We supply makers of survey instruments with the aircraft that carry their cameras and laser scanners. They need a six-rotor drone to fit with their own instrument and resell. One or two people fly it daily from field tracks. It travels by car, so it must pack down and go together by hand, and never in a way that flies wrongly. A damaged arm must be exchangeable in the field. If one position or motion sensor reads falsely, the others must outvote it. The battery packs and the payload's clamps and plug already exist. This is a middle-priced professional tool: cost matters, but less than reliability.

| Subject | Target or limit |
| --- | --- |
| Volume | 150 a year |
| Opposite rotor axes | 1,200 mm apart |
| Packs | two in series, 44.4 V; each 22 Ah, 2.49 kg, 65 × 90 × 200 mm |
| Payload | 3 kg, clamped to two level 12 mm rods at 155 mm centres; eight-pin GX16 plug |
| Clear space under the rods | 200 × 200 mm, 280 mm high |
| Hover without payload | 30 minutes, at 1,660 W |
| Mass with packs, without payload | at most 16 kg |
| Full thrust | at least 1.5 times loaded weight |
| Landing, loaded | 1 m/s without permanent bending |
| Standing | on a 20° slope |
| Packed | body within a 650 mm cube; loose pieces at most 500 mm long |
| Weather | −10 to 40 °C, dust, a passing shower |

The designer's answer:

**What the rotors must lift**

I estimate about 14 kg with packs, so 17 kg with payload, and size for that without a margin. Opposite axes 1,200 mm apart put neighbouring rotors 600 mm apart, which caps the propeller.

| Propeller | Result |
| --- | --- |
| 24 inch, 610 mm | neighbouring discs overlap |
| 22 inch, 560 mm | 40 mm tip gap; chosen |
| 20 inch, 508 mm | 10 % more power, so about 27 minutes |

At 14 kg each rotor lifts 23 N. The air passes each disc at √(23 / (2 × 1.225 × 0.246)) = 6.2 m/s, which takes 142 W, or 850 W for six. If 52 % of the battery's power reaches the air, hover draws about 1,640 W. The packs hold 2 × 22.2 × 22 = 977 Wh, and half an hour at 1,660 W uses 830 Wh.

**Driving the propeller directly**

Full thrust is 49 N at 4,800 rpm. With 65 % of shaft power going into the air, that takes 1.35 N m, and loaded hover takes 0.77 N m. A bought 60 × 10 mm stator wound for 130 rpm a volt gives 0.9 N m continuously and 22 A × 60 / (2π × 130) = 1.6 N m at its current limit. No gearbox is needed.

The bell carries the magnets' steel ring on a pressed spigot, secured with retaining compound. The fit is at least 0.04 mm tight. Cooling from 20 to −10 °C loosens it by 64.8 × 30 × 11.6 × 10⁻⁶ = 0.02 mm, so it still grips. Two 6900 bearings carry the shaft, and a circlip under the lower one takes the thrust. The hub is screwed to the bell, so propeller torque bypasses the shaft.

**Getting the arms off by hand**

| Arm joint | Verdict |
| --- | --- |
| Hinge, folding down | the two side arms hit the legs, and a damaged arm still needs tools |
| Plug with a threaded collar | arm comes away whole; chosen |

Full thrust bends the joint with 49 × 0.358 = 17.5 N m. A collar tightened by hand to 3 N m pulls with 3 / (0.2 × 0.034) = 440 N, which resists only 440 × 0.0159 = 7 N m. The plug must therefore carry the bending, so it enters its socket by 40 mm. The same push closes the power and signal contacts.

Two dowels on the plug stand 90° apart on clockwise arms and 120° apart on anticlockwise ones. An arm enters only a socket of its own hand.

The arm is 28 × 1 mm aluminium tube, stressed to 49 × 354 / 553 = 31 MPa. Carbon tube would save about 30 g an arm. Aluminium can be tapered, drilled and riveted without splitting, and the mass limit allows it.

**A body that keeps rotor loads out of the skin**

Each socket is screwed between two 2 mm plates, 30 mm apart. Its screws, 34 mm apart along the arm, hold the rotor's full thrust with at most 49 × 506 / 34 = 730 N. The formed shells cover the electronics. Round three of the sockets, the mast clamps also press them onto the sockets' necks.

The packs are 65 mm thick at the least, and the body is 55 mm deep. They go in a sheet box below it, loaded from the rear. Foam guides steady them, and a bar with a thumb screw shuts them in. The payload rods hang under the box in rubber grommets.

**Position sensing clear of the rotors**

Outvoting takes three of each sensor: three antennas with receiver and compass, and three inertial units on a damped tray, one of them in the flight controller. Each inertial unit has its own barometer, since nothing could outvote a single one. The masts lift the antennas away from the main currents. The antennas stay over 70 mm clear of the rotor discs. Upright they reach 705 mm, too high for the case, so each mast folds at a hinge locked by a threaded sleeve.

**Landing on two springy legs**

Two T-shaped legs leave the payload's view open fore and aft. They splay 19° and act as springs of 3 × 71,700 × 5,438 / (436³ × sin² 19°) = 133 N/mm each. At 1 m/s and 17 kg they give 8.6 mm, with 1,150 N on each. The 25 × 1 mm tube sees 1,150 × 142 / 435 = 375 MPa in bending, and about 390 MPa with compression. That is beyond 6061's 275 MPa, so legs and skids are 7075, which yields near 500 MPa.

**Materials and processes at 150 a year**

| Pieces | Material | Process and what it asks |
| --- | --- | --- |
| Shells | ASA | vacuum-formed on one-sided tools; openings routed |
| Centre plates, tray | 6061 | laser-cut, flat |
| Sockets, ferrules, collars | 6061 | turned; slots and flats milled |
| Arm tubes | 6061 | sawn, ends tapered, drilled in one jig |
| Motor pods and covers | 6061 | milled, with cutter radii inside |
| Hubs, hub caps | 7075 | milled from flat bar |
| Blades | PA6-GF30 | injection-moulded; 900 of each hand justify tools |
| Legs, skids | 7075 | sawn, cross-drilled |
| Tees, aerial clamps | PA12 | printed, no tool |
| Battery box, gate | 5052 | laser-cut and folded |
| Gasket, blade holders | foam | laser-cut |

Stators, magnets, bearings, speed controllers, avionics, connectors and O-rings are bought.

**Current and leads**

Hover draws 1,660 / 44.4 = 37 A. Six motors at their limit draw 132 A, so the main fuse is 150 A. Each arm has its own 30 A fuse, and its leads run inside the tube. The controller sits on the pod's cover, with loops long enough to lower it.

**Assembly and service**

The lower plate comes first, with sockets and battery terminals, then lower shell, box, board and tray. Upper plate, leg sockets and upper shell close the body; legs and masts follow. Arms are built and wired as units, then plugged in. Six screws open the hatch over the electronics. Foam holders keep the folded blades still in transport and must come off before flight.

**Check against the brief**

| Target | Verdict |
| --- | --- |
| 1,200 mm | met |
| Packs | met: two side by side take 130 mm of the box's 153 mm |
| 3 kg on 12 mm rods at 155 mm | met at rest: 5 MPa in the rods; grommets under landing shock to be tested |
| GX16 plug | met: a GX16 socket with eight female contacts, on the box's right wall, seen from the front |
| Payload space | met: over 235 mm wide between the rod aerials, open lengthwise, 331 mm high |
| 30 minutes at 1,660 W | to be tested; rests on the 52 % |
| 16 kg | met by estimate: about 14 kg |
| Thrust | 6 × 49 / 167 = 1.76 times weight; propeller to be tested |
| 1 m/s landing | to be tested: the leg tube holds if both legs land together and are free to spread; tees, leg sockets and plates are not worked out |
| 20° slope | met: about 22°, taking the centre of mass no higher than the arms and within 10 mm of the middle |
| Packed size | met: body about 550 × 520 × 560 mm with masts folded; arm 434 mm |
| By hand, not wrongly | missed: no arm fits a socket of the wrong hand, but a loose mast lock, or a loose collar, which can cost an arm in flight, is caught only by eye. Before release, a sealed switch at each of these nine must keep the motors from starting until it is screwed home; that adds leads and cost. To be worked out are where each switch sits clear of the folding masts, how its lead enters the body, and how it notices half a turn, which is 0.75 mm at a collar and 0.5 mm at a mast lock. A forgotten battery gate, which can let a pack slide out and cut the power, is not caught either; it needs a switch too |
| Outvoting | met: there are three each of satellite receivers, compasses, inertial units and barometers. There is one flight controller, and nothing stands in for it |
| Weather | to be tested |
| Cost at 150 a year | not costed |

The weak spots are these:
- The legs have no damper. If bumps prop up both ends of a skid, the same load would give 575 × 176 / 166 = 610 MPa in a 1 mm wall, beyond its yield. The skid's own give would lower that: with such a wall its ends yield 2 × 3 × 71,700 × 1,331 / 176³ = 105 N/mm. But where the rubber caps grip the ground, the legs hardly spread and almost only the skids give: 9.8 mm under 1,032 N, which would make 516 × 176 / 166 = 547 MPa, still too much. The skids' wall is therefore 2 mm: at 105 × 2,199 / 1,331 = 173 N/mm each takes about 1,300 N and sees 650 × 176 / 275 = 416 MPa. That is within its yield, but it needs a drop test.
- Full thrust bends the blade root to about 24.5 × 164 / 52 = 77 MPa before centrifugal relief, so its fatigue life needs a test.
- The motors are open to air, with only bearing shields and varnish against dust and water. The belly has gaps round the legs, and the battery box is open at the rear and has windows in its sides. Before release the belly's gaps need seals, which aren't in the model yet, and the motors and packs must go through dust and spray.
- With the packs in series, losing one ends the flight. Pulling a battery plug is the only physical isolation.

The model does not have the switches at the mast locks, arm collars and battery gate yet.

design.py (build123d, millimetres) builds the pieces and their assembly, and ends with product, the parts list, where each made piece names the folder of its shop programs. Its other words: bodies: what moves as one, the first standing still; joins: how the copies of a body hold; joints: a tree, each at 0 in the pose drawn; stops: copies that meet at the end of a range; cables: drawn only; order: each copy with the way it comes from, and how far; show: about six seconds of the product at work; carries: the load of its use; yearly: how many are made in a year; spec: the ratings, loads, sizes and flows of such a product; drives: what moves each axis; tools: tool points with their payload; balances: it walks, flies, swims or balances; tolerances: datums, sizes and fits that matter, by piece. Part 1 of 3:

FILE: design.py
"""Surveying hexacopter of 1,200 mm wheelbase, with plug-in arms, folding propellers and three GNSS antennas."""

import functools
import math

from build123d import *


# Layout. Heights without a datum are above the arms' axes; R is a distance from the aircraft's centre.
ARM_COUNT = 6
ARM_STEP = 360 / ARM_COUNT
ARM_Z = 490  # arms' axes above the floor
MOTOR_R = 600
JOINT_R = 242  # where a ferrule's flange meets its socket
M3_CLEAR, M4_CLEAR, M4_CLOSE, M5_CLOSE = 3.4, 4.5, 4.3, 5.3
LEAD_IN = 0.5

BODY_APOTHEM = 140
FLANK = 21  # width of the rounded side
SHELL_WALL = 2
UPPER_RIM, LOWER_RIM = 0.15, 0.5  # each shell is trimmed that far short of the arms' axes
SEAM, SEAM_SEAL = UPPER_RIM + LOWER_RIM, 1  # a foam strip on the lower shell's rim is squeezed to the seam's width
UPPER_HIGH, LOWER_HIGH = 31, 24
STUB_D, STUB_END = 34, 223
BLEND_KNEE, BLEND_WAIST, BLEND_END = 150, 160, 195  # stations of the blend from a corner into its stub
HATCH_APOTHEM, HATCH_CORNER = 102, 14
COVER_APOTHEM, COVER_CORNER, COVER_T = 118, 20, 2
GASKET_T, GASKET_SQUEEZED, GASKET_INSET, GASKET_WASHER = 1.2, 0.8, 0.5, 9  # a thick M3 washer at each screw sets the squeeze
WASHER_SEAT_D, WASHER_SEAT = 10, 0.2  # routed, since the formed crown's thickness varies
POST_R = 110  # the cover's screws, and the posts under them
LENS_LONG, LENS_WIDE, LENS_Y, LENS_PLAY = 26, 4, -132, 0.3
GROMMET_HOLE, GROMMET_BORE, GROMMET_LIP, GROMMET_R, GROMMET_ANGLES = 12, 8, 2, 95, (30, 210, 330)
LEG_WINDOW, POWER_WINDOW = (41, 58), (31, 17)

PLATE_APOTHEM, PLATE_CORNER, PLATE_T = 119, 12, 2
PLATE_IN = 15  # inner faces, above and below the arms' axes
PLATE_OUT = PLATE_IN + PLATE_T
UPPER_OPENING, LOWER_OPENING = 164, 56
LIGHT_SHELF, LIGHT_SIZE = (34, 129), (26, 6, 5)
COVER_POST = UPPER_HIGH - SHELL_WALL - PLATE_OUT
SHELL_SPACER = LOWER_HIGH - SHELL_WALL - PLATE_OUT

# Arm coupling, along z from the socket's nose
TUBE_D, TUBE_WALL = 28, 1
THREAD_D, THREAD_PITCH, THREAD_TURNS = 34, 1.5, 5  # M34 x 1.5
THREAD_START = -7.5
THREAD_END = THREAD_START - THREAD_TURNS * THREAD_PITCH
SOCKET_R = 88  # inner end
SOCKET_LAND, SOCKET_SCREW_R = 12, (94, 128)
SOCKET_WAIST, SOCKET_NECK, SOCKET_RAMP = 24, 29.6, 4  # a mast's clamp draws the shells down onto the neck, which carries the mast
SOCKET_BORE, SOCKET_DEEP, SOCKET_CORE, SOCKET_CORE_DEEP, SOCKET_WAY = 25, 43.5, 20, 100, 14
SOCKET_MOUTH, MOUTH_DEEP, RAMP_ANGLE = 27, 12, 20  # the key slots lie in a wider mouth, which the O-ring passes without touching
PLUG_D, PLUG_LONG, PLUG_TIP_D, PLUG_LAND_D = SOCKET_BORE - 0.06, 40, 22.6, SOCKET_MOUTH - 0.1
FLANGE_D, FLANGE_T = 31.8, 4
SPIGOT_D, SPIGOT_LONG = TUBE_D - 2 * TUBE_WALL - 0.3, 45  # 0.15 glue line
RIVET_D, RIVET_HOLE, RIVET_Z, RIVET_GRIP = 3.2, 3.3, 39, 4.2  # under the arm: clocks the tube on its ferrule and backs up the glue
ORING_CORD, ORING_Z, ORING_GROOVE_D, ORING_GROOVE_W = 1.5, -19, 22.6, 2  # for an O-ring 22 x 1.5
KEY_D, KEY_LONG, KEY_Z, KEY_OUT = 3, 6, -8.5, 15.5  # the dowels enter their slots 4 before the contacts meet
KEY_SLOT, KEY_SLOT_DEEP, KEY_FLARE = 3.1, 11, 1.2
KEY_ANGLES = {-1: (0, 90), 1: (0, 120)}  # from upright, by the rotor's hand: an arm enters only a socket of its own hand, and only upright
INSERT_FLANGE_D, INSERT_FLANGE_T, INSERT_LONG, CONTACT_LONG = 24, 1.5, 12, 6
PLUG_SEAT_D, PLUG_SEAT_DEEP, PLUG_KEY_Z, PLUG_KEY_R, PLUG_KEY_LONG = 21, 10, -26, 8.3, 4  # the pins end 2.5 inside the ferrule; a set screw keys the plug
RECEPTACLE_FLOAT, RECEPTACLE_KEY_Z, RECEPTACLE_KEY_SEAT, RECEPTACLE_KEY_BORE = 0.2, -52, 13.1, 5  # it floats round the tip of its key screw
COLLAR_D, COLLAR_START, COLLAR_END = 40, -18.5, 12
DRAG_RING_Z, DRAG_GROOVE_D = 7, 30.4  # an O-ring 28 x 1.5 drags on the tube and keeps the collar from shaking loose
TUBE_TIP_D, TUBE_CREST = TUBE_D - 1, 2  # both ends of the tube are tapered and rounded to lead that ring on (ISO 3601-2); they lie inside the collar and the pod's neck
COLLAR_NOSE_D, COLLAR_TAPER, COLLAR_RELIEF, COLLAR_BORE = 33, 4, 34.6, TUBE_D + 0.4

# Motor pod, about the motor's axis
POD_D, POD_DEEP, POD_WALL, DECK_T = 72, 27, 2, 4
NECK_D, NECK_START, NECK_END, NECK_FLAT = 34, -82, -36.5, 16.6
NECK_BORE, TUBE_END = TUBE_D + 0.1, -42  # the neck's bore and its floor
RIB_W, SLIT_W, POD_FILLET = 12, 1.5, 5.5
SLIT_SAW_D, SLIT_SAW_X, SLIT_SAW_Z = 40, -58, -32.5  # where the slit runs out
PINCH_X, PINCH_Z, KEY_SCREW_X = (-75, -62), -22.5, -52
POD_WAY_D, POD_WAY_Z, POD_WAY_END = 11.5, -8.2, -32  # passes an XT30 plug
PHASE_HOLE_D, PHASE_HOLE_X = 9, 27
POD_PILOT_D, POD_PILOT_T, DECK_HOLE = 21.9, 1, 18.5
POD_SCREW_R, POD_BOSS_D, POD_TAP = 31.5, 8, 7
LID_T, FIN_HIGH, FIN_W, FIN_LONG, FIN_Y = 2.5, 3, 2, 50, (4.5, 10.5, 16.5)
ESC_SIZE, ESC_SCREW_X = (44, 32, 11), 17
ESC_HEADER, ESC_HEADER_X, ESC_SUPPLY_Y, ESC_SIGNAL_Y = (12, 22, 6.5), -13, -4.5, 5.5  # its keyed sockets
TUBE_LONG = MOTOR_R + TUBE_END - JOINT_R - FLANGE_T
KEY_SCREW_D, TUBE_KEY_HOLE = 2.5, 2.6

# Motor: 60 x 10 stator, 24 slots, 28 poles, 130 rpm a volt
BASE_D, BASE_T, BASE_SCREW_R = 42, 6.5, 16  # four M4 on a 32 circle
STEM_D, STEM_TOP, STEM_LIP_D = 27, 19, 19.5
BEARING_BORE, BEARING_D, BEARING_W = 10, 22, 6  # 6900
BEARING_Z = (POD_PILOT_T, 11.5)
BEARING_TOP = BEARING_Z[1] + BEARING_W
BEARING_SPACER = BEARING_Z[1] - BEARING_Z[0] - BEARING_W
STATOR_D, STACK, SLOTS, TOOTH_W, SHOE_T, POLES, AIR_GAP = 60, 10, 24, 2.6, 1.2, 28, 0.4
BELL_D, BELL_UNDER, BELL_TOP, BELL_EDGE = 68, 20, 22, 1
RING_BORE, RING_START, RING_END, MAGNET_LONG = 64.8, 2, 20.5, 11.5
BELL_SPIGOT, BELL_RECESS, BELL_NOSE_D = 3, 61, 13
BELL_SPIGOT_D = RING_BORE + 0.1  # H7/h7, pressed into the flux ring with retaining compound: it carries the motor's torque, also at -20 C
PRELOAD_D, PRELOAD_T, PRELOAD_HIGH = 12.6, 0.2, 0.8  # a wave washer under the bell's nose preloads both bearings with 15 N
BELL_NOSE_Z = BEARING_TOP + PRELOAD_HIGH
BALANCE_R = 19  # two screws in the bell's top, square to the hub; shims under them balance the rotor
SEAT_D, SEAT_Z = 30, 29
SHAFT_HEAD_D, SHAFT_HEAD_T, SHAFT_END = 13, 2, -2
SHAFT_PRESS = 0.03
CLIP_GROOVE_D, CLIP_GROOVE_W, CLIP_T = 9.6, 1.1, 1  # DIN 471 10 x 1

# Propeller: 22 x 10 inch; 23 N at 3,300 rpm in hover, 49 N at 4,800 rpm; blades are paired by their moment about the pivot
PIVOT_R, HUB_SCREW_R, HUB_W, HUB_T, HUB_CAP_T = 24, 10, 17, 3.4, 3
HUB_BLOCK_W, HUB_POCKET, HUB_POCKET_CORNER, HUB_RECESS = 8.8, (10, 12), 2.5, 1
PIVOT_SEAT_D, PIVOT_SEAT, HUB_CAP_EDGE = 11, 0.4, 0.5
EYE_D, ROOT_T, WASHER_T, SLEEVE_D, SLEEVE_BORE, EYE_HOLE = 16, 4.4, 1.6, 6, 4.1, 6.2
HUB_GAP = ROOT_T + 2 * WASHER_T
SLEEVE_LONG = HUB_GAP - 0.2  # shorter than the stack, so that the lock nut sets the friction
BLADE_Z = SEAT_Z + HUB_T + HUB_GAP / 2
HUB_CAP_Z = SEAT_Z + HUB_T + HUB_GAP
HUB_TURN, INNER_FOLD, OUTER_FOLD = 20, 75.7, 112  # as stowed
BLADE_STOP = 180 - math.degrees(math.asin((EYE_D + HUB_BLOCK_W) / 2 / (PIVOT_R - HUB_SCREW_R)))  # each side of open
BLADE_ROWS = [  # from the pivot, leading edge, trailing edge, angle of pitch, thickness of the edges, crown
    (11, 8, -8, 0, ROOT_T, 0), (16, 9, -9.6, 2.5, 3.8, 0.5), (23, 11.8, -14.2, 9, 2.3, 2), (32, 15.5, -20.5, 15, 1.3, 3),
    (44, 18.5, -25, 18, 1, 3.2), (60, 19, -24, 19, 1, 3.1), (85, 18, -20.5, 18, 1, 2.7), (115, 16.5, -17, 16, 1, 2.2),
    (150, 14.5, -13.5, 13.3, 0.9, 1.7), (185, 12.8, -10.2, 11.3, 0.9, 1.2), (215, 11.3, -7.5, 10, 0.9, 0.8), (238, 10.2, -5.4, 9.2, 0.9, 0.6),
    (250, 9.2, -4.2, 8.8, 0.9, 0.45), (256, 7.2, -3.6, 8.6, 0.9, 0.3)]
HOLDER_R, HOLDER_T, HOLDER_TOP, HOLDER_UNDER = 390, 20, 48, 26
HOLDER_WIDE, HOLDER_NARROW, HOLDER_CORNER = 64, 50, 13
HOLDER_SLOT, HOLDER_GRIP, HOLDER_MOUTH = (48, 5.5), TUBE_D - 1, 18
HOLDER_SLIT = 0.6  # the laser's way into the slot

# GNSS masts; x across the arm, y up, z along the arm
MAST_ARMS, MAST_R, MAST_TOP = (1, 3, 5), 208, 215
CLAMP_W, CLAMP_D, CLAMP_GAP, CLAMP_EAR, CLAMP_EAR_T, CLAMP_SCREW_X, CLAMP_FILLET = 10, 41, 1, 28, 5, 24.8, 2.2
LINER_T = 1  # rubber tape under each clamp
HINGE_Y, LUG_W, FOOT_TOP, MAST_SEAT = 30, 14, 61, 12
FOOT_D, FOOT_W, FOOT_TOE, FOOT_THREAD_END, FOOT_PITCH = 12, 10, 6, 24, 1  # M12 x 1; heights are above the hinge
LUG_SHOULDER, LUG_TONGUE, FOOT_LAP = 7.5, 11, 13  # the lock sleeve screws down over the lug's tongue onto its shoulder
LOCK_D, LOCK_LONG, LOCK_SKIRT = 16, 15, FOOT_D + 0.2
HINGE_WASHER = 0.5  # a wave washer keeps the hinge's friction as it wears
MAST_PIN_D, MAST_PIN_LONG, MAST_PIN_IN = 2, 10, 7  # a spring pin that far from each end of the mast clocks the compass
MAST_D, MAST_WALL = 6, 1
MAST_SEAT_D = MAST_D + 0.2  # with the glue line
GNSS_D, GNSS_T, GNSS_SCREW_R = 70, 14, 12
GNSS_NIB, GNSS_NIB_BASE, GNSS_NIB_Z = 3.5, (32, 10), (6, 10.5)  # the pointer on the rim, by which all three face the same way
GNSS_LAMP_D, GNSS_LAMP_Y, GNSS_LAMP_DEEP = 3, 14, 1  # the window of its status lamp
CAP_D, CAP_T, CAP_BOSS_D = 32, 2, 10
MAST_LONG = MAST_TOP - GNSS_T - CAP_T - FOOT_TOP + MAST_SEAT

# Landing gear; z along the leg from the skid's axis
SKID_X, SPLAY = 257, 19
LEG_D, LEG_WALL, SKID_D, SKID_WALL, SKID_LONG = 25, 1, 16, 2, 419
SKID_CAP_D, SKID_CAP_LONG, SKID_CAP_END, SKID_CAP_EDGE, SKID_CAP_BORE = 24, 38, 3, 2.5, SKID_D - 0.4
SKID_Z = SKID_CAP_D / 2
LEG_REACH = (ARM_Z - PLATE_OUT - SKID_Z) / math.cos(math.radians(SPLAY))  # to the lower plate
LEG_X = SKID_X - LEG_REACH * math.sin(math.radians(SPLAY))
LEG_HEAD, LEG_HEAD_DEEP, LEG_SLEEVE, LEG_SOCKET_DEEP, LEG_STOP, LEG_CORE = (34, 55), 18, 33, 52, 14, 20
LEG_SCREWS, LEG_TAP, LEG_BOLT = (18, 46), 9, 38
LEG_BLOCK = (28, 10)  # two blocks carry each leg's moment into both plates
LEG_SEAT_D, LEG_BOLT_HOLE, SKID_BOLT_HOLE = LEG_D + 0.15, 4.3, 3.3
TEE_FLOOR, TEE_HIGH, TEE_LONG, TEE_WALL, TEE_BOLT, TEE_SKID_BOLT, PRINT_PLAY = 11, 48, 64, 3, 34, 24, 0.4
LEG_GRIP, SKID_GRIP = LEG_SLEEVE, 25  # across the seats of the cross bolts
LEG_LONG = LEG_REACH - LEG_STOP - TEE_FLOOR
AERIAL_Z, AERIAL_D, AERIAL_LONG, AERIAL_FOOT = 148, 13, 64, 10
AERIAL_TURNS = (18, 0)  # as each clamp is set on its leg
AERIAL_CLAMP_D, AERIAL_CLAMP_W, AERIAL_BOSS, AERIAL_EAR, AERIAL_EARS, AERIAL_SCREW_X = 33, 18, 30, 26, 11, 21
COAX_D, COAX_TURN, COAX_TIES, TIE_W, TIE_T = 1.8, 15, (200, 360), 2.5, 1  # each aerial's lead is tied to its leg

BOX_WIDE, BOX_LONG, BOX_HIGH, BOX_T, BOX_BEND, BOX_FLANGE = 156, 240, 102, 1.5, 6, 26
BOX_EDGE = 0.3  # its cut edges are broken
BOX_SPACER, BOX_SCREWS = 10, (122, 120)
BOX_TOP = -PLATE_OUT - BOX_SPACER
BOX_FLOOR = BOX_TOP - BOX_HIGH
PANEL_PLAY, PANEL_TAB, PANEL_TAB_HIGH, PANEL_SCREW_Y, PANEL_SCREW_PITCH, SHEET_BEND = 0.5, 18, 60, 11, 40, 1.5
BATTERY, BATTERY_Y, PAD_T = (65, 200, 90), -15, 4  # six-cell 22 Ah pack
PULL_LOOP, PULL_LOOP_T, PULL_LOOP_Z = (32, 24, 16), 1.2, 8  # on each pack's rear end
GUIDE_T, GUIDE_RAMP, GUIDE_SQUEEZE = 10, 20, 0.5  # foam strips lead the packs in and hold them sideways and down
SIDE_GUIDE_Y, SIDE_GUIDE_Z, TOP_GUIDE_Y = (-95, 80), (16, 74), (-52, 52)
FRONT_PAD = (120, 60)
BOX_WINDOW, BOX_WINDOW_Y, BOX_WINDOW_CORNER = (105, 36), -32, 10  # air for the packs, and room for fingers to push them
GATE_T, GATE_HIGH, GATE_BEND, GATE_PLAY, GATE_OVER = 3, 25, 4, 0.2, 8  # a bar through both walls shuts the packs in
GATE_PAD = (150, GATE_HIGH, 1)  # rubber tape keeps its metal off the packs
GATE_Y, GATE_Z = BATTERY_Y + BATTERY[1] / 2 + GATE_PLAY + GATE_PAD[2], BOX_HIGH / 2
GATE_TAB, GATE_SCREW, GATE_POST = 29, 18, 6  # its tab is held on a standoff by a thumb screw
RAIL_D, RAIL_WALL, RAIL_LONG, RAIL_PITCH, RAIL_DROP = 12, 1, 140, 155, 17  # gimbal rails, 12 mm at 155 centres
HANGER_Y, HANGER_X, HANGER_W, HANGER_FOOT, HANGER_EYE, HANGER_HOLE = 54, 56, 26, 16, 26, 16
HANGER_SCREW_PITCH, HANGER_SCREW_Y, RAIL_GRIP = 14, 10, RAIL_D - 1
RAIL_WASHER, RAIL_PIN_D, RAIL_PIN_LONG = (24, 13, 2.5), 3, 20  # a washer and a spring pin outside each hanger hold the rails lengthwise
OUTLET_D, OUTLET_HOLE, OUTLET_X, OUTLET_Y, OUTLET_Z = 16, 16.2, 19, 40, 48  # the payload's GX16 socket, on a bracket on the right wall
BRACKET_W, BRACKET_LEG, BRACKET_SCREW_Z, BRACKET_SCREW_PITCH = 26, 20, 14, 14
POWER, POWER_X, POWER_Y, POWER_SCREW, POWER_PITCH = (28, 14), 22, 99, 11.5, 14  # a two-pole panel socket for each pack
POWER_DEEP, POWER_PLUG, POWER_NOSE, TERMINAL_D = 15, 20, 10, 11
FUSE, FUSE_TAB_T = (16, 12, 8), 0.8  # MIDI fuse, its holes 30 apart
CLINCH_M4_HOLE, CLINCH_STANDOFF_HOLE, GATE_POST_HOLE = 5.4, 4.2, 7.1

# Avionics
BOARD_D, BOARD_T, BOARD_SCREWS, BOARD_STANDOFF, BOARD_HOLE = 108, 1.6, (81, 46), 8, 3.2
BRANCH_R, BRANCH_PITCH, BRANCH_CONTACT = 45.5, 5, 7  # an XT30 socket for each arm, and where its contacts take the plug's pins
BATTERY_PADS, SUPPLY_X, SUPPLY_Y, PAYLOAD_PORT = ((8, 44), (-8, 44)), (-9.5, 0, 9.5), -46, (46, 13)
BUSH_D, BUSH_LONG, BUSH_FLANGE_D, BUSH_FLANGE_T, BUSH_HOLE = 8, 5.5, 12, 1.5, 8.1  # M5 terminals in the board
BUS_W, BUS_T = 8, 3
BOARD_Z = -PLATE_OUT + BOARD_STANDOFF
TERMINAL_Z = BOARD_Z + BOARD_T + BUSH_FLANGE_T  # the fuse and the bus bars lie on this plane
DAMPERS, DAMPER_D, DAMPER_HIGH = (110, 64), 12, 19
TRAY, TRAY_CORNER, TRAY_T = (126, 112), 22, 2
TRAY_Z = -PLATE_IN + DAMPER_HIGH
CONTROLLER, IMU, IMU_Y = (64, 50, 19), (34, 26, 19), 40
PORT_PITCH, PORT_ROWS, CONTROLLER_PORTS = 9, 8, 5  # keyed sockets in the units' ends
RADIO, RADIO_Y, RECEIVER, RECEIVER_R, RECEIVER_ANGLE = (26, 50, 14), -88, (20, 30, 10), 93, 150

UP, DOWN = (Align.CENTER, Align.CENTER, Align.MIN), (Align.CENTER, Align.CENTER, Align.MAX)


def polar(r, angle):
    return r * math.cos(math.radians(angle)), r * math.sin(math.radians(angle))


def corners(across):
    """The four corners of a rectangle of that size about the origin."""
    return [(sx * across[0] / 2, sy * across[1] / 2) for sx, sy in ((1, 1), (-1, 1), (-1, -1), (1, -1))]


POSTS = [polar(POST_R, ARM_STEP * (k + 0.5)) for k in range(ARM_COUNT)]
SOCKET_SCREWS = [polar(r, ARM_STEP * k) for k in range(ARM_COUNT) for r in SOCKET_SCREW_R]
GROMMETS = [polar(GROMMET_R, angle) for angle in GROMMET_ANGLES]
LEG_HOLES = [(side * (LEG_X + x), y) for side in (1, -1) for x, y in corners(LEG_SCREWS)]
POWER_SPOTS = [(side * POWER_X, POWER_Y) for side in (1, -1)]
POWER_EARS = [(0, end * POWER_SCREW) for end in (1, -1)]
POWER_HOLES = [(x, y + ear) for x, y in POWER_SPOTS for _, ear in POWER_EARS]
POWER_POLES = [(side * POWER_PITCH / 2, 0) for side in (1, -1)]  # plus, minus
FUSE_TERMINALS, BUS_TERMINALS = ([(side * (POWER_X + out * POWER_PITCH / 2), POWER_Y) for side in (1, -1)] for out in (-1, 1))
BASE_HOLES = [polar(BASE_SCREW_R, 45 + 90 * k) for k in range(4)]
POD_HOLES = [polar(POD_SCREW_R, 45 + 90 * k) for k in range(4)]
ESC_HOLES = [(side * ESC_SCREW_X, 0) for side in (1, -1)]
HUB_HOLES = [(side * HUB_SCREW_R, 0) for side in (1, -1)]
PIVOT_HOLES = [(side * PIVOT_R, 0) for side in (1, -1)]
BALANCE_HOLES = [(0, side * BALANCE_R) for side in (1, -1)]
CAP_HOLES, GNSS_HOLES = ([polar(GNSS_SCREW_R, first + 120 * k) for k in range(3)] for first in (90, 90 + ARM_STEP))
HANGER_HOLES = [(side * (HANGER_X + way * HANGER_SCREW_PITCH / 2), side * (end * HANGER_Y + HANGER_SCREW_Y)) for side in (1, -1) for end in (1, -1) for way in (1, -1)]
PANEL_HOLES = [(-BOX_LONG / 2 + PANEL_SCREW_Y, BOX_HIGH / 2 + way * PANEL_SCREW_PITCH / 2) for way in (1, -1)]  # y, and height over the floor
BRACKET_HOLES = [(OUTLET_Y + way * BRACKET_SCREW_PITCH / 2, OUTLET_Z - BRACKET_SCREW_Z) for way in (1, -1)]


def half_section(points):
    """A closed outline of (radius, z) points, to revolve about z."""
    with BuildSketch(Plane.XZ) as outline:
        with BuildLine():
            Polyline(*points, close=True)
        make_face()
    return outline.sketch


def hexagon(apothem, corner):
    with BuildSketch() as outline:
        RegularPolygon(apothem, ARM_COUNT, major_radius=False)
        fillet(outline.vertices(), corner)
    return outline.sketch


def ring(outer, bore):
    with BuildSketch() as outline:
        Circle(outer / 2)
        Circle(bore / 2, mode=Mode.SUBTRACT)
    return outline.sketch


# ---------------------------------------------------------------- body


@functools.cache
def skin(high, inset=0, past=0):
    """Half of the body, solid, above z = 0: a flat crown, six rounded flanks, and six corners that blend into half-round stubs."""
    flank, r, top = FLANK - inset, STUB_D / 2 - inset, high - inset
    start = (BODY_APOTHEM - FLANK) / math.cos(math.radians(30))
    knee = BLEND_KNEE - inset * math.tan(math.radians(30))
    stations = [(start, 2 * flank, top), (knee, 2 * flank - (knee - start) * math.tan(math.radians(60)), top), (BLEND_WAIST, r, r), (BLEND_END, r, r)]
    quarter = [1, math.sqrt(0.5), 1]  # weights of a quarter ellipse from rim to crown
    sides = [[[Vector(x, side * w, 0), Vector(x, side * w, h), Vector(x, 0, h)] for x, w, h in stations] for side in (1, -1)]
    blends = [Face.make_bezier_surface(net, [quarter] * len(net)) for net in sides]
    side_wall = Face.make_bezier_surface([sides[0][0], [p.rotate(Axis.Z, ARM_STEP) for p in sides[1][0]]], [quarter] * 2)
    arcs = [Edge.make_circle(r, Plane.YZ.offset(BLEND_END), a, a + 90) for a in (0, 90)]
    stub = Vector(STUB_END + past - BLEND_END, 0, 0)
    mouth = Face(Wire([*arcs, Edge.make_line((BLEND_END, -r, 0), (BLEND_END, r, 0))])).translate(stub)
    sector = [*blends, side_wall, mouth, *(Face.extrude(arc, stub) for arc in arcs)]
    faces = [face.rotate(Axis.Z, ARM_STEP * k) for k in range(ARM_COUNT) for face in sector]
    crown = Face(Wire.make_polygon([(*polar(start, ARM_STEP * k), top) for k in range(ARM_COUNT)]))
    rim = Wire([e for face in faces for e in face.edges() if abs((e @ 0.5).Z) < 1e-6])
    return Solid(Shell([*faces, crown, Face(rim)])).fix()


def lens_outline(play=0):
    with BuildSketch() as outline:
        with Locations((0, LENS_Y)):
            SlotOverall(LENS_LONG - play, LENS_WIDE - play)
    return outline.sketch


def hollow_skin(high, rim):
    with BuildPart() as shell:
        add(skin(high))
        add(skin(high, SHELL_WALL, 1), mode=Mode.SUBTRACT)
        split(bisect_by=Plane.XY.offset(rim))
    return shell.part


def make_upper_shell():
    with BuildPart() as shell:
        add(hollow_skin(UPPER_HIGH, UPPER_RIM))
        with BuildSketch():
            add(hexagon(HATCH_APOTHEM, HATCH_CORNER))
            add(lens_outline())
            with Locations(*POSTS):
                Circle(M3_CLEAR / 2)
        extrude(amount=UPPER_HIGH + 1, mode=Mode.SUBTRACT)
        with Locations(*[(x, y, UPPER_HIGH - WASHER_SEAT) for x, y in POSTS]):
            Cylinder(WASHER_SEAT_D / 2, SHELL_WALL, align=UP, mode=Mode.SUBTRACT)
    return shell.part


def belly_openings():
    """What is cut through the lower shell, seen from below with x kept."""
    with BuildSketch() as openings:
        middle = LEG_X + (SHELL_SPACER + SHELL_WALL / 2) * math.tan(math.radians(SPLAY))
        with Locations((middle, 0), (-middle, 0)):
            RectangleRounded(*LEG_WINDOW, 6)
        with Locations(*[(x, -y) for x, y in POWER_SPOTS]):
            RectangleRounded(*POWER_WINDOW, 2.5)
        with Locations(*[(x, -y) for x, y in GROMMETS]):
            Circle(GROMMET_HOLE / 2)
        with Locations(*corners(BOX_SCREWS)):
            Circle(5)  # round the box's spacers
    return openings.sketch


def make_lower_shell():
    """Drawn upside down, as it lies on its tool."""
    with BuildPart() as shell:
        add(hollow_skin(LOWER_HIGH, LOWER_RIM))
        with BuildSketch():
            add(belly_openings())
            with Locations(*POSTS):
                Circle(M3_CLEAR / 2)
        extrude(amount=LOWER_HIGH + 1, mode=Mode.SUBTRACT)
    return shell.part


def make_seam_seal():
    """From one stub's end, along a flank, to the next one's."""
    rims = hollow_skin(LOWER_HIGH, LOWER_RIM).faces().filter_by(Plane.XY).group_by(Axis.Z)[0]
    with BuildPart() as seal:
        extrude(rims.sort_by(Axis.Y)[-1], SEAM_SEAL, dir=(0, 0, 1))
    return seal.part


def make_status_lens():
    with BuildPart() as lens:
        extrude(lens_outline(LENS_PLAY), UPPER_HIGH + 1)
        add(hollow_skin(UPPER_HIGH, UPPER_RIM), mode=Mode.INTERSECT)
    return lens.part


def make_cover():
    with BuildPart() as cover:
        with BuildSketch():
            add(hexagon(COVER_APOTHEM, COVER_CORNER))
            with Locations(*POSTS):
                Circle(M3_CLEAR / 2, mode=Mode.SUBTRACT)
        extrude(amount=COVER_T)
    return cover.part


def make_gasket():
    with BuildPart() as gasket:
        with BuildSketch():
            add(hexagon(COVER_APOTHEM - GASKET_INSET, COVER_CORNER))
            add(hexagon(HATCH_APOTHEM + GASKET_INSET, HATCH_CORNER), mode=Mode.SUBTRACT)
            with Locations(*POSTS):
                Circle(GASKET_WASHER / 2 + 0.1, mode=Mode.SUBTRACT)
        extrude(amount=GASKET_T)
    return gasket.part


def plate_outline(opening):
    with BuildSketch() as outline:
        add(hexagon(PLATE_APOTHEM, PLATE_CORNER))
        Circle(opening / 2, mode=Mode.SUBTRACT)
        with Locations(*SOCKET_SCREWS):
            Circle(M4_CLOSE / 2, mode=Mode.SUBTRACT)
        with Locations(*POSTS):
            Circle(M3_CLEAR / 2, mode=Mode.SUBTRACT)
        with Locations(*LEG_HOLES):
            Circle(M4_CLEAR / 2, mode=Mode.SUBTRACT)
    return outline.sketch


def make_upper_plate():
    with BuildPart() as plate:
        with BuildSketch():
            add(plate_outline(UPPER_OPENING))
            with Locations((0, -LIGHT_SHELF[1])):
                RectangleRounded(LIGHT_SHELF[0], 12, 3, align=(Align.CENTER, Align.MIN))  # carries the status light
            with Locations(*POWER_SPOTS):
                SlotCenterToCenter(POWER_PITCH, TERMINAL_D, mode=Mode.SUBTRACT)  # to reach the terminals' screws
        extrude(amount=PLATE_T)
    return plate.part


def make_lower_plate():
    with BuildPart() as plate:
        with BuildSketch():
            add(plate_outline(LOWER_OPENING))
            for spots, d in ((corners(BOX_SCREWS), M4_CLEAR), (corners(DAMPERS), M3_CLEAR), (POWER_HOLES, 2.9),
                             (corners(BOARD_SCREWS), CLINCH_STANDOFF_HOLE), (GROMMETS, GROMMET_HOLE)):
                with Locations(*spots):
                    Circle(d / 2, mode=Mode.SUBTRACT)
            with Locations(*POWER_SPOTS):
                RectangleRounded(POWER[0] + 0.6, POWER[1] + 0.6, 1.5, mode=Mode.SUBTRACT)
            with PolarLocations(60, ARM_COUNT):
                SlotOverall(40, 22, mode=Mode.SUBTRACT)  # lightening
        extrude(amount=PLATE_T)
    return plate.part


def make_avionics_tray():
    with BuildPart() as tray:
        with BuildSketch():
            RectangleRounded(*TRAY, TRAY_CORNER)
            with Locations(*corners(DAMPERS)):
                Circle(M3_CLEAR / 2, mode=Mode.SUBTRACT)
            with GridLocations(92, 0, 2, 1):
                SlotOverall(40, 16, rotation=90, mode=Mode.SUBTRACT)  # lightening
        extrude(amount=TRAY_T)
    return tray.part


def make_distribution_board():
    with BuildPart() as board:
        with BuildSketch():
            Circle(BOARD_D / 2)
            with Locations(*corners(BOARD_SCREWS)):
                Circle(BOARD_HOLE / 2, mode=Mode.SUBTRACT)
            with Locations(*BATTERY_PADS):
                Circle(BUSH_HOLE / 2, mode=Mode.SUBTRACT)
        extrude(amount=BOARD_T)
    return board.part


def make_bus_bar():
    """From a battery socket's outer terminal, alongside the arm socket, to the board; the minus bar is the same, turned over."""
    start, end = Vector(BUS_TERMINALS[0]), Vector(BATTERY_PADS[0])
    knee = Vector(end.X, start.Y - (start.X - end.X) * math.tan(math.radians(ARM_STEP)))
    with BuildPart() as bar:
        with BuildSketch():
            for a, b in ((start, knee), (knee, end)):
                SlotCenterPoint((a + b) / 2, b, BUS_W)
            with Locations(start, end):
                Circle(TERMINAL_D / 2)
                Circle(M5_CLOSE / 2, mode=Mode.SUBTRACT)
        extrude(amount=BUS_T)
    return bar.part


# ---------------------------------------------------------------- arms

SOCKET_END = SOCKET_R - JOINT_R
SOCKET_LANDS = [(r - JOINT_R - SOCKET_LAND / 2, r - JOINT_R + SOCKET_LAND / 2) for r in SOCKET_SCREW_R]
SOCKET_NOSE = [(FLANGE_D / 2 - LEAD_IN, 0), (FLANGE_D / 2, -LEAD_IN), (FLANGE_D / 2, THREAD_START + 1.1), (THREAD_D / 2, THREAD_START),
               (THREAD_D / 2, THREAD_END), (SOCKET_NECK / 2, THREAD_END - SOCKET_RAMP), (SOCKET_NECK / 2, SOCKET_LANDS[1][1]), (THREAD_D / 2, SOCKET_LANDS[1][1])]
SOCKET_TAIL = [(THREAD_D / 2, SOCKET_LANDS[1][0]), (SOCKET_WAIST / 2, SOCKET_LANDS[1][0]), (SOCKET_WAIST / 2, SOCKET_LANDS[0][1]),
               (THREAD_D / 2, SOCKET_LANDS[0][1]), (THREAD_D / 2, SOCKET_END + LEAD_IN), (THREAD_D / 2 - LEAD_IN, SOCKET_END)]
RAMP = 1 / math.tan(math.radians(RAMP_ANGLE))  # length of a lead-in for each mm of radius
SOCKET_SEAT = [(SOCKET_MOUTH / 2 + LEAD_IN, 0), (SOCKET_MOUTH / 2, -LEAD_IN), (SOCKET_MOUTH / 2, -MOUTH_DEEP),
               (SOCKET_BORE / 2, -MOUTH_DEEP - (SOCKET_MOUTH - SOCKET_BORE) / 2 * RAMP), (SOCKET_BORE / 2, -SOCKET_DEEP), (SOCKET_CORE / 2, -SOCKET_DEEP)]
DRILL_POINT = 1 / math.tan(math.radians(59))  # depth of a 118 degree point for each mm of radius


def radial(angle, z):
    """A plane through the coupling's axis at z, that faces outward at that angle from upright."""
    return Plane(origin=(0, 0, z), x_dir=(*polar(1, angle + 90), 0), z_dir=(*polar(-1, angle), 0))


def arm_socket(hand):
    step = -SOCKET_CORE_DEEP - (SOCKET_CORE - SOCKET_WAY) / 2 * DRILL_POINT
    way = [(SOCKET_WAY / 2 + 1, SOCKET_END), (SOCKET_WAY / 2, SOCKET_END + 1), (SOCKET_WAY / 2, step), (SOCKET_CORE / 2, -SOCKET_CORE_DEEP)]
    with BuildPart() as socket:
        revolve(half_section(SOCKET_NOSE + SOCKET_TAIL + way + SOCKET_SEAT[::-1]), Axis.Z)
        with Locations(*[(side * (PLATE_IN + 5), 0, SOCKET_END) for side in (1, -1)]):
            Box(10, THREAD_D, SOCKET_LANDS[1][1] - SOCKET_END, align=UP, mode=Mode.SUBTRACT)  # flats for the plates
        with BuildSketch(Plane.YZ):
            with Locations(*[(0, r - JOINT_R) for r in SOCKET_SCREW_R]):
                Circle(2)  # M4
        extrude(amount=THREAD_D, both=True, mode=Mode.SUBTRACT)
        with BuildSketch(*[radial(angle, 0) for angle in KEY_ANGLES[hand]]):  # slots for the ferrule's dowels
            Rectangle(KEY_SLOT, 2 * KEY_SLOT_DEEP)
            RegularPolygon(KEY_SLOT / 2 + KEY_FLARE, 4)
        extrude(amount=THREAD_D, mode=Mode.SUBTRACT)
        with Locations(radial(0, RECEPTACLE_KEY_Z)):
            Cylinder(KEY_SCREW_D / 2, THREAD_D, align=UP, mode=Mode.SUBTRACT)  # M2.5
        with Locations(radial(0, RECEPTACLE_KEY_Z).offset(RECEPTACLE_KEY_SEAT)):
            Cylinder(RECEPTACLE_KEY_BORE / 2, THREAD_D, align=UP, mode=Mode.SUBTRACT)
    return socket.part


def make_arm_socket():
    return arm_socket(-1)


def make_arm_socket_ccw():
    return arm_socket(1)


FERRULE_PLUG = [(PLUG_TIP_D / 2, -PLUG_LONG), (PLUG_D / 2, (PLUG_D - PLUG_TIP_D) / 2 * RAMP - PLUG_LONG), (PLUG_D / 2, -MOUTH_DEEP), (PLUG_LAND_D / 2, 1.5 - MOUTH_DEEP),
                (PLUG_LAND_D / 2, 0), (FLANGE_D / 2 - 0.3, 0), (FLANGE_D / 2, 0.3)]
FERRULE_SPIGOT = [(FLANGE_D / 2, FLANGE_T - 0.3), (FLANGE_D / 2 - 0.3, FLANGE_T), (SPIGOT_D / 2, FLANGE_T),
                  (SPIGOT_D / 2, FLANGE_T + SPIGOT_LONG - 1.5), (SPIGOT_D / 2 - LEAD_IN, FLANGE_T + SPIGOT_LONG)]
PLUG_SEAT_Z = PLUG_SEAT_DEEP - PLUG_LONG
FERRULE_SEAT = [(PLUG_SEAT_D / 2 + 0.3, -PLUG_LONG), (PLUG_SEAT_D / 2, 0.3 - PLUG_LONG), (PLUG_SEAT_D / 2, PLUG_SEAT_Z), (SOCKET_CORE / 2, PLUG_SEAT_Z)]


def ferrule(hand):
    with BuildPart() as plug:
        revolve(half_section(FERRULE_PLUG + FERRULE_SPIGOT + [(SOCKET_CORE / 2, FLANGE_T + SPIGOT_LONG)] + FERRULE_SEAT[::-1]), Axis.Z)
        with BuildSketch(Plane.XY.offset(ORING_Z)):
            add(ring(FLANGE_D, ORING_GROOVE_D))
        extrude(amount=ORING_GROOVE_W / 2, both=True, mode=Mode.SUBTRACT)
        with Locations(*[radial(angle, KEY_Z) for angle in KEY_ANGLES[hand]]):
            Cylinder(KEY_D / 2, FLANGE_D, align=UP, mode=Mode.SUBTRACT)
        with Locations(radial(0, PLUG_KEY_Z)):
            Cylinder(1.5, FLANGE_D, align=UP, mode=Mode.SUBTRACT)  # M3
        with Locations(radial(180, RIVET_Z)):
            Cylinder(RIVET_HOLE / 2, FLANGE_D, align=UP, mode=Mode.SUBTRACT)
    return plug.part


def make_ferrule():
    return ferrule(-1)


def make_ferrule_ccw():
    return ferrule(1)


COLLAR_OUTSIDE = [(COLLAR_D / 2 - 1, COLLAR_START), (COLLAR_D / 2, COLLAR_START + 1), (COLLAR_D / 2, COLLAR_END - COLLAR_TAPER), (COLLAR_NOSE_D / 2, COLLAR_END)]
COLLAR_RELIEF_Z = FLANGE_T - 7


def make_collar():
    inside = [(COLLAR_BORE / 2 + LEAD_IN, COLLAR_END), (COLLAR_BORE / 2, COLLAR_END - LEAD_IN), (COLLAR_BORE / 2, FLANGE_T), (COLLAR_RELIEF / 2, FLANGE_T),
              (COLLAR_RELIEF / 2, COLLAR_RELIEF_Z), (THREAD_D / 2, COLLAR_RELIEF_Z), (THREAD_D / 2, THREAD_END), (COLLAR_RELIEF / 2, THREAD_END - 0.3), (COLLAR_RELIEF / 2, COLLAR_START)]
    with BuildPart() as collar:
        revolve(half_section(COLLAR_OUTSIDE + inside), Axis.Z)
        with Locations((0, 0, DRAG_RING_Z)):
            Cylinder(DRAG_GROOVE_D / 2, ORING_GROOVE_W, mode=Mode.SUBTRACT)
    return collar.part


def tube(d, wall, long, holes=(), hole_d=0):
    """A length of tube from z = 0, with cross holes along y at those heights."""
    with BuildPart() as length:
        extrude(ring(d, d - 2 * wall), long)
        if holes:
            with BuildSketch(Plane.XZ):
                with Locations(*[(0, z) for z in holes]):
                    Circle(hole_d / 2)
            extrude(amount=d, both=True, mode=Mode.SUBTRACT)
    return length.part


TUBE_KEY_Z, TUBE_RIVET_Z = TUBE_LONG + KEY_SCREW_X - TUBE_END, RIVET_Z - FLANGE_T
TUBE_TAPER = (TUBE_D - TUBE_TIP_D) / 2 * RAMP
TUBE_ENDS = [(0, 1), (TUBE_LONG, -1)]  # each end's z, and the way from there along the tube


def make_arm_tube():
    """Its two holes are drilled in one jig, so that the motor stands upright."""
    with BuildPart() as arm:
        extrude(ring(TUBE_D, TUBE_D - 2 * TUBE_WALL), TUBE_LONG)
        for end, inward in TUBE_ENDS:  # lead-ins for the drag ring
            revolve(half_section([(TUBE_TIP_D / 2, end), (TUBE_D / 2, end + inward * TUBE_TAPER), (TUBE_D / 2, end)]), Axis.Z, mode=Mode.SUBTRACT)
        fillet(arm.edges().filter_by(GeomType.CIRCLE).group_by(SortBy.RADIUS)[-1], TUBE_CREST)
        with Locations(radial(0, TUBE_KEY_Z)):
            Cylinder(TUBE_KEY_HOLE / 2, TUBE_D, align=UP, mode=Mode.SUBTRACT)  # the pod's key screw
        with Locations(radial(180, TUBE_RIVET_Z)):
            Cylinder(RIVET_HOLE / 2, TUBE_D, align=UP, mode=Mode.SUBTRACT)
    return arm.part


def pod_plan(start=NECK_END):
    """The pod from above, with its neck's root carried back to x = start."""
    with BuildSketch() as plan:
        Circle(POD_D / 2)
        Rectangle(-start, NECK_D, align=(Align.MAX, Align.CENTER))
        fillet(plan.vertices().filter_by_position(Axis.X, NECK_END + 1, -1), POD_FILLET)
    return plan.sketch


def neck_section():
    """The clamp round the arm tube, x across and y up, with the rib that its screws pinch."""
    with BuildSketch() as section:
        Circle(NECK_D / 2)
        Rectangle(RIB_W, POD_DEEP, align=(Align.CENTER, Align.MAX))
        fillet(section.vertices().filter_by_position(Axis.Y, 1 - POD_DEEP, -1), POD_FILLET)
        with Locations((0, NECK_FLAT)):
            Rectangle(NECK_D, NECK_D, align=(Align.CENTER, Align.MIN), mode=Mode.SUBTRACT)
    return section.sketch


def pod_bay():
    """The speed controller's bay, between the four screw bosses."""
    with BuildSketch() as bay:
        Circle(POD_D / 2 - POD_WALL)
        with Locations(*POD_HOLES):
            Circle(POD_BOSS_D / 2, mode=Mode.SUBTRACT)
        fillet([v for v in bay.vertices() if 5 < abs(v.Y) < POD_SCREW_R and abs(math.hypot(v.X, v.Y) - POD_D / 2 + POD_WALL) < 0.01], POD_FILLET)
    return bay.sketch


def make_motor_pod():
    with BuildPart() as pod:
        extrude(pod_plan(), -POD_DEEP)
        with BuildSketch(Plane.YZ.offset(NECK_START)):
            add(neck_section())
        extrude(amount=NECK_END - NECK_START)
        Cylinder(POD_PILOT_D / 2, POD_PILOT_T, align=UP)  # centres the motor and keeps its lower bearing in
        with BuildSketch(Plane.XY.offset(-DECK_T)):
            add(pod_bay())
        extrude(amount=-POD_DEEP, mode=Mode.SUBTRACT)
        with BuildSketch():
            Circle(DECK_HOLE / 2)
            with Locations(*BASE_HOLES):
                Circle(M4_CLEAR / 2)
            with Locations((PHASE_HOLE_X, 0)):
                Circle(PHASE_HOLE_D / 2)
        extrude(amount=DECK_T, both=True, mode=Mode.SUBTRACT)
        with Locations(*[(x, y, -POD_DEEP) for x, y in POD_HOLES]):
            Cylinder(1.5, POD_TAP, align=UP, mode=Mode.SUBTRACT)  # M3
            Cylinder(1.25, POD_TAP + 2, align=UP, mode=Mode.SUBTRACT)
        with Locations(Plane.YZ.offset(NECK_START)):
            Cylinder(NECK_BORE / 2, TUBE_END - NECK_START, align=UP, mode=Mode.SUBTRACT)
            Cone(NECK_BORE / 2 + LEAD_IN, NECK_BORE / 2, LEAD_IN, align=UP, mode=Mode.SUBTRACT)
            with Locations((0, POD_WAY_Z)):
                Cylinder(POD_WAY_D / 2, POD_WAY_END - NECK_START, align=UP, mode=Mode.SUBTRACT)  # cable way into the bay
        with BuildSketch(Plane.XZ):
            with Locations((SLIT_SAW_X - SLIT_SAW_D / 2, SLIT_SAW_Z)):
                SlotCenterToCenter(SLIT_SAW_D, SLIT_SAW_D)
        extrude(amount=SLIT_W / 2, both=True, mode=Mode.SUBTRACT)
        for d, way in ((M3_CLEAR, 1), (3, -1)):  # pinch screws: clear on one side of the slit, M3 on the other
            with BuildSketch(Plane.XZ):
                with Locations(*[(x, PINCH_Z) for x in PINCH_X]):
                    Circle(d / 2)
            extrude(amount=way * RIB_W, mode=Mode.SUBTRACT)
        with Locations((KEY_SCREW_X, 0, 0)):
            Cylinder(KEY_SCREW_D / 2, NECK_D, align=UP, mode=Mode.SUBTRACT)  # M2.5
    return pod.part


def make_pod_cover():
    """Closes the bay from below and cools the speed controller; fins toward -z."""
    with BuildPart() as lid:
        Cylinder(POD_D / 2, LID_T, align=DOWN)
        with Locations(*[(0, side * y, -LID_T) for y in FIN_Y for side in (1, -1)]):
            Box(FIN_LONG, FIN_W, FIN_HIGH, align=DOWN)
        with Locations(*POD_HOLES, *ESC_HOLES):
            Hole(M3_CLEAR / 2)
    return lid.part


# ---------------------------------------------------------------- motors

BASE_OUTSIDE = [(STEM_D / 2 - LEAD_IN, STEM_TOP), (STEM_D / 2 - 0.02, STEM_TOP - LEAD_IN), (STEM_D / 2 - 0.02, BASE_T), (BASE_D / 2 - 0.3, BASE_T),
                (BASE_D / 2, BASE_T - 0.3), (BASE_D / 2, 0.3), (BASE_D / 2 - 0.3, 0)]
BASE_INSIDE = [(BEARING_D / 2 + 0.3, 0), (BEARING_D / 2, 0.5), (BEARING_D / 2, BEARING_TOP), (STEM_LIP_D / 2, BEARING_TOP), (STEM_LIP_D / 2, STEM_TOP)]


def make_motor_base():
    with BuildPart() as base:
        revolve(half_section(BASE_OUTSIDE + BASE_INSIDE), Axis.Z)
        with Locations(*BASE_HOLES):
            Cylinder(2, BASE_T, align=UP, mode=Mode.SUBTRACT)  # M4
    return base.part


def make_bearing_spacer():
    with BuildPart() as spacer:
        extrude(ring(BEARING_D - 0.2, STEM_LIP_D), BEARING_SPACER)
    return spacer.part


BELL_FACE = [(SEAT_D / 2 - LEAD_IN, SEAT_Z), (SEAT_D / 2, SEAT_Z - LEAD_IN), (SEAT_D / 2, BELL_TOP), (BELL_D / 2 - BELL_EDGE, BELL_TOP), (BELL_D / 2, BELL_TOP - BELL_EDGE)]
BELL_RIM = [(BELL_SPIGOT_D / 2 - 0.3, RING_END - BELL_SPIGOT), (BELL_SPIGOT_D / 2, RING_END - BELL_SPIGOT + 0.3), (BELL_SPIGOT_D / 2, RING_END), (BELL_D / 2, RING_END)]
BELL_BORE = BEARING_BORE - SHAFT_PRESS


def make_motor_bell():
    under = [(BELL_RECESS / 2, RING_END - BELL_SPIGOT), (BELL_RECESS / 2, BELL_UNDER), (BELL_NOSE_D / 2, BELL_UNDER), (BELL_NOSE_D / 2, BELL_NOSE_Z), (BELL_BORE / 2, BELL_NOSE_Z)]
    with BuildPart() as bell:
        revolve(half_section(BELL_FACE + BELL_RIM[::-1] + under + [(BELL_BORE / 2, SEAT_Z - LEAD_IN), (BELL_BORE / 2 + LEAD_IN, SEAT_Z)]), Axis.Z)
        with Locations(*HUB_HOLES):
            Cylinder(2, SEAT_Z, align=UP, mode=Mode.SUBTRACT)  # M4
        with Locations(*BALANCE_HOLES):
            Cylinder(1.5, SEAT_Z, align=UP, mode=Mode.SUBTRACT)  # M3
    return bell.part


def make_flux_ring():
    with BuildPart() as band:
        with BuildSketch(Plane.XY.offset(RING_START)):
            add(ring(BELL_D, RING_BORE))
        extrude(amount=RING_END - RING_START)
        chamfer(band.edges().group_by(Axis.Z)[-1].sort_by(SortBy.RADIUS)[0], 0.3)
    return band.part


SHAFT_OUTSIDE = [(BEARING_BORE / 2 - LEAD_IN, SHAFT_END), (BEARING_BORE / 2, SHAFT_END + 1), (BEARING_BORE / 2, SEAT_Z), (SHAFT_HEAD_D / 2 - 0.03, SEAT_Z),
                 (SHAFT_HEAD_D / 2 - 0.03, SEAT_Z + SHAFT_HEAD_T - LEAD_IN), (SHAFT_HEAD_D / 2 - LEAD_IN, SEAT_Z + SHAFT_HEAD_T)]

def make_motor_shaft():
    with BuildPart() as shaft:
        revolve(half_section([(0, SHAFT_END), *SHAFT_OUTSIDE, (0, SEAT_Z + SHAFT_HEAD_T)]), Axis.Z)
        with BuildSketch(Plane.XY.offset(BEARING_Z[0])):
            add(ring(SHAFT_HEAD_D, CLIP_GROOVE_D))
        extrude(amount=-CLIP_GROOVE_W, mode=Mode.SUBTRACT)
    return shaft.part


# ---------------------------------------------------------------- propellers


def make_hub():
    with BuildPart() as hub:
        with BuildSketch():
            SlotCenterToCenter(2 * PIVOT_R, HUB_W)
        extrude(amount=HUB_T)
        with BuildSketch(Plane.XY.offset(HUB_T)):
            SlotCenterToCenter(2 * HUB_SCREW_R, HUB_BLOCK_W)  # stops the blades
        extrude(amount=HUB_GAP)
        Cylinder(SHAFT_HEAD_D / 2, SHAFT_HEAD_T + 0.2, align=UP, mode=Mode.SUBTRACT)
        with Locations(*HUB_HOLES, *PIVOT_HOLES):
            Hole(M4_CLOSE / 2)
    return hub.part


def make_hub_cap():
    with BuildPart() as cap:
        with BuildSketch():
            SlotCenterToCenter(2 * PIVOT_R, HUB_W)
        extrude(amount=HUB_CAP_T)
        chamfer(cap.edges().group_by(Axis.Z)[-1], HUB_CAP_EDGE)
        with BuildSketch(Plane.XY.offset(HUB_CAP_T)):
            with Locations(*HUB_HOLES):
                RectangleRounded(*HUB_POCKET, HUB_POCKET_CORNER)
        extrude(amount=-HUB_RECESS, mode=Mode.SUBTRACT)
        with Locations(*HUB_HOLES):
            Hole(M4_CLOSE / 2)
        with Locations(*[(x, y, HUB_CAP_T) for x, y in PIVOT_HOLES]):
            CounterBoreHole(M4_CLOSE / 2, PIVOT_SEAT_D / 2, PIVOT_SEAT)
    return cap.part


def make_pivot_sleeve():
    with BuildPart() as sleeve:
        extrude(ring(SLEEVE_D, SLEEVE_BORE), SLEEVE_LONG)
        chamfer(sleeve.edges().filter_by(GeomType.CIRCLE).group_by(SortBy.RADIUS)[-1].sort_by(Axis.Z)[-1], 0.3)
    return sleeve.part


def aerofoil(x, lead, trail, pitch, edge, crown):
    """A flat-bottomed section about the chord line, thickest a third back from the leading edge."""
    slope = math.tan(math.radians(pitch))

    def at(share, rise):
        y = lead + share * (trail - lead)
        return Vector(x, y, y * slope + rise)

    back = [at(share, edge / 2 + crown * full) for share, full in ((0, 0), (0.06, 0.75), (0.3, 1.75), (0.65, 0.85), (1, 0))]
    return Face(Wire([Edge.make_bezier(*back), *Wire.make_polygon([back[-1], at(1, -edge / 2), at(0, -edge / 2), back[0]], close=False).edges()]))


def blade(hand):
    """Along x from its pivot; hand 1 turns anticlockwise."""
    with BuildPart() as wing:
        loft([aerofoil(*row) for row in BLADE_ROWS])
        with BuildSketch():
            Circle(EYE_D / 2)
            Rectangle(BLADE_ROWS[0][0], EYE_D, align=(Align.MIN, Align.CENTER))
            Circle(EYE_HOLE / 2, mode=Mode.SUBTRACT)
        extrude(amount=ROOT_T / 2, both=True)
        if hand < 0:
            mirror(about=Plane.XZ, mode=Mode.REPLACE)
    return wing.part


def make_blade_ccw():
    return blade(1)


def make_blade_cw():
    return blade(-1)


def make_blade_holder():
    with BuildPart() as holder:
        with BuildSketch() as outline:
            Polygon((-HOLDER_NARROW / 2, -HOLDER_UNDER), (HOLDER_NARROW / 2, -HOLDER_UNDER), (HOLDER_WIDE / 2, HOLDER_TOP), (-HOLDER_WIDE / 2, HOLDER_TOP), align=None)
            fillet(outline.vertices(), HOLDER_CORNER)
            Circle(HOLDER_GRIP / 2, mode=Mode.SUBTRACT)
            Rectangle(HOLDER_MOUTH, 2 * HOLDER_UNDER, align=(Align.CENTER, Align.MAX), mode=Mode.SUBTRACT)
            with Locations((0, BLADE_Z)):
                SlotOverall(*HOLDER_SLOT, mode=Mode.SUBTRACT)
                Rectangle(HOLDER_WIDE, HOLDER_SLIT, align=(Align.MIN, Align.CENTER), mode=Mode.SUBTRACT)
        extrude(amount=HOLDER_T)
    return holder.part


# ---------------------------------------------------------------- masts


def clamp_half(lug):
    """Half a ring round a stub, with its two ears, and with or without the hinge's lug."""
    with BuildSketch() as outline:
        Circle(CLAMP_D / 2)
        Rectangle(2 * CLAMP_EAR, CLAMP_GAP + 2 * CLAMP_EAR_T)
        if lug:
            Rectangle(LUG_W, HINGE_Y + LUG_TONGUE, align=(Align.CENTER, Align.MIN))
        fillet([v for v in outline.vertices() if v.Y > 1 and abs(math.hypot(v.X, v.Y) - CLAMP_D / 2) < 0.01], CLAMP_FILLET)
        Circle(STUB_D / 2 + LINER_T, mode=Mode.SUBTRACT)
        with Locations((0, CLAMP_GAP / 2)):
            Rectangle(3 * CLAMP_EAR, CLAMP_D, align=(Align.CENTER, Align.MAX), mode=Mode.SUBTRACT)
    return outline.sketch


def make_mast_clamp():
    with BuildPart() as clamp:
        extrude(clamp_half(True), CLAMP_W / 2, both=True)
        with Locations((0, HINGE_Y - FOOT_W / 2, 0)):
            Box(2 * LUG_W, HINGE_Y, CLAMP_W, align=(Align.CENTER, Align.MIN, Align.MIN), mode=Mode.SUBTRACT)  # half lap
        with Locations((0, HINGE_Y, 0)):
            Hole(M4_CLOSE / 2)
        with BuildSketch(Plane.XZ.offset(-HINGE_Y - LUG_SHOULDER)):
            add(ring(2 * LUG_W, FOOT_D))  # leaves the tongue
        extrude(amount=-LUG_TONGUE, mode=Mode.SUBTRACT)
        with BuildSketch(Plane.XZ):
            with GridLocations(2 * CLAMP_SCREW_X, 0, 2, 1):
                Circle(M3_CLEAR / 2)
        extrude(amount=-CLAMP_D, mode=Mode.SUBTRACT)
    return clamp.part


def make_mast_strap():
    with BuildPart() as strap:
        extrude(clamp_half(False), CLAMP_W / 2, both=True)
        with BuildSketch(Plane.XZ):
            with GridLocations(2 * CLAMP_SCREW_X, 0, 2, 1):
                Circle(1.5)  # M3
        extrude(amount=-CLAMP_D, mode=Mode.SUBTRACT)
    return strap.part


FOOT_LONG = FOOT_TOP - HINGE_Y
FOOT_OUTSIDE = [(MAST_PIN_LONG / 2 - LEAD_IN, FOOT_LONG), (MAST_PIN_LONG / 2, FOOT_LONG - LEAD_IN), (MAST_PIN_LONG / 2, FOOT_THREAD_END),
                (FOOT_D / 2, FOOT_THREAD_END - FOOT_PITCH), (FOOT_D / 2, -FOOT_W / 2)]
FOOT_PIN_Z, CAP_PIN_Z = FOOT_LONG - MAST_SEAT + MAST_PIN_IN, -CAP_T - MAST_PIN_IN
MAST_PINS = (MAST_PIN_IN, MAST_LONG - MAST_PIN_IN)


def foot_heel():
    """The foot below the lug's shoulder, seen along its hinge. The square heel stops it upright, its flank stops it folded."""
    with BuildSketch() as outline:
        with Locations((0, -FOOT_W / 2)):
            Rectangle(FOOT_W, LUG_SHOULDER + FOOT_W / 2, align=(Align.CENTER, Align.MIN))
        fillet(outline.vertices().group_by(Axis.Y)[0].sort_by(Axis.X)[-1], FOOT_TOE)
    return outline.sketch


def make_mast_foot():
    """Along the mast, from its hinge, which lies along y."""
    with BuildPart() as foot:
        revolve(half_section([(0, FOOT_LONG), *FOOT_OUTSIDE, (0, -FOOT_W / 2)]), Axis.Z)
        with BuildSketch(Plane.XZ):
            Rectangle(2 * FOOT_D, 2 * LUG_SHOULDER)
            add(foot_heel(), mode=Mode.SUBTRACT)
            Circle(M4_CLOSE / 2)
        extrude(amount=FOOT_D, both=True, mode=Mode.SUBTRACT)
        Box(2 * FOOT_D, FOOT_D, 2 * FOOT_LAP, align=(Align.CENTER, Align.MIN, Align.CENTER), mode=Mode.SUBTRACT)  # half lap
        with Locations((0, -CLAMP_W / 2, 0)):
            Box(2 * FOOT_D, FOOT_D, 2 * LUG_SHOULDER, align=(Align.CENTER, Align.MAX, Align.CENTER), mode=Mode.SUBTRACT)  # seat of the hinge's nut
        with Locations((0, 0, FOOT_LONG)):
            Cylinder(MAST_SEAT_D / 2, MAST_SEAT, align=DOWN, mode=Mode.SUBTRACT)
        with Locations((0, 0, FOOT_PIN_Z)):
            Cylinder(MAST_PIN_D / 2, 2 * FOOT_D, rotation=(90, 0, 0), mode=Mode.SUBTRACT)
    return foot.part


LOCK_TRAVEL = FOOT_LAP - LUG_SHOULDER
LOCK_OUTSIDE = [(LOCK_D / 2 - 0.3, 0), (LOCK_D / 2, 0.3), (LOCK_D / 2, LOCK_LONG - 1), (LOCK_D / 2 - 1, LOCK_LONG)]


def make_lock_sleeve():
    """Its skirt's end on z = 0."""
    inside = [(FOOT_D / 2, LOCK_LONG), (FOOT_D / 2, LOCK_TRAVEL), (LOCK_SKIRT / 2, LOCK_TRAVEL), (LOCK_SKIRT / 2, 0.3), (LOCK_SKIRT / 2 + 0.3, 0)]
    with BuildPart() as sleeve:
        revolve(half_section(LOCK_OUTSIDE + inside), Axis.Z)
    return sleeve.part


def make_mast():
    return tube(MAST_D, MAST_WALL, MAST_LONG, MAST_PINS, MAST_PIN_D)


CAP_OUTSIDE = [(CAP_BOSS_D / 2 - LEAD_IN, -CAP_T - MAST_SEAT), (CAP_BOSS_D / 2, LEAD_IN - CAP_T - MAST_SEAT), (CAP_BOSS_D / 2, -CAP_T), (CAP_D / 2, -CAP_T), (CAP_D / 2, 0)]


def make_mast_cap():
    with BuildPart() as cap:
        revolve(half_section(CAP_OUTSIDE + [(0, 0), (0, -CAP_T), (MAST_SEAT_D / 2, -CAP_T), (MAST_SEAT_D / 2, -CAP_T - MAST_SEAT)]), Axis.Z)
        with Locations(*CAP_HOLES):
            Hole(M3_CLEAR / 2)
        with Locations((0, 0, CAP_PIN_Z)):
            Cylinder(MAST_PIN_D / 2, 2 * CAP_BOSS_D, rotation=(0, 90, 0), mode=Mode.SUBTRACT)
    return cap.part


# ---------------------------------------------------------------- landing gear

LEG_FACE = Plane.XY.rotated((0, SPLAY, 0))  # the lower plate, seen from the leg
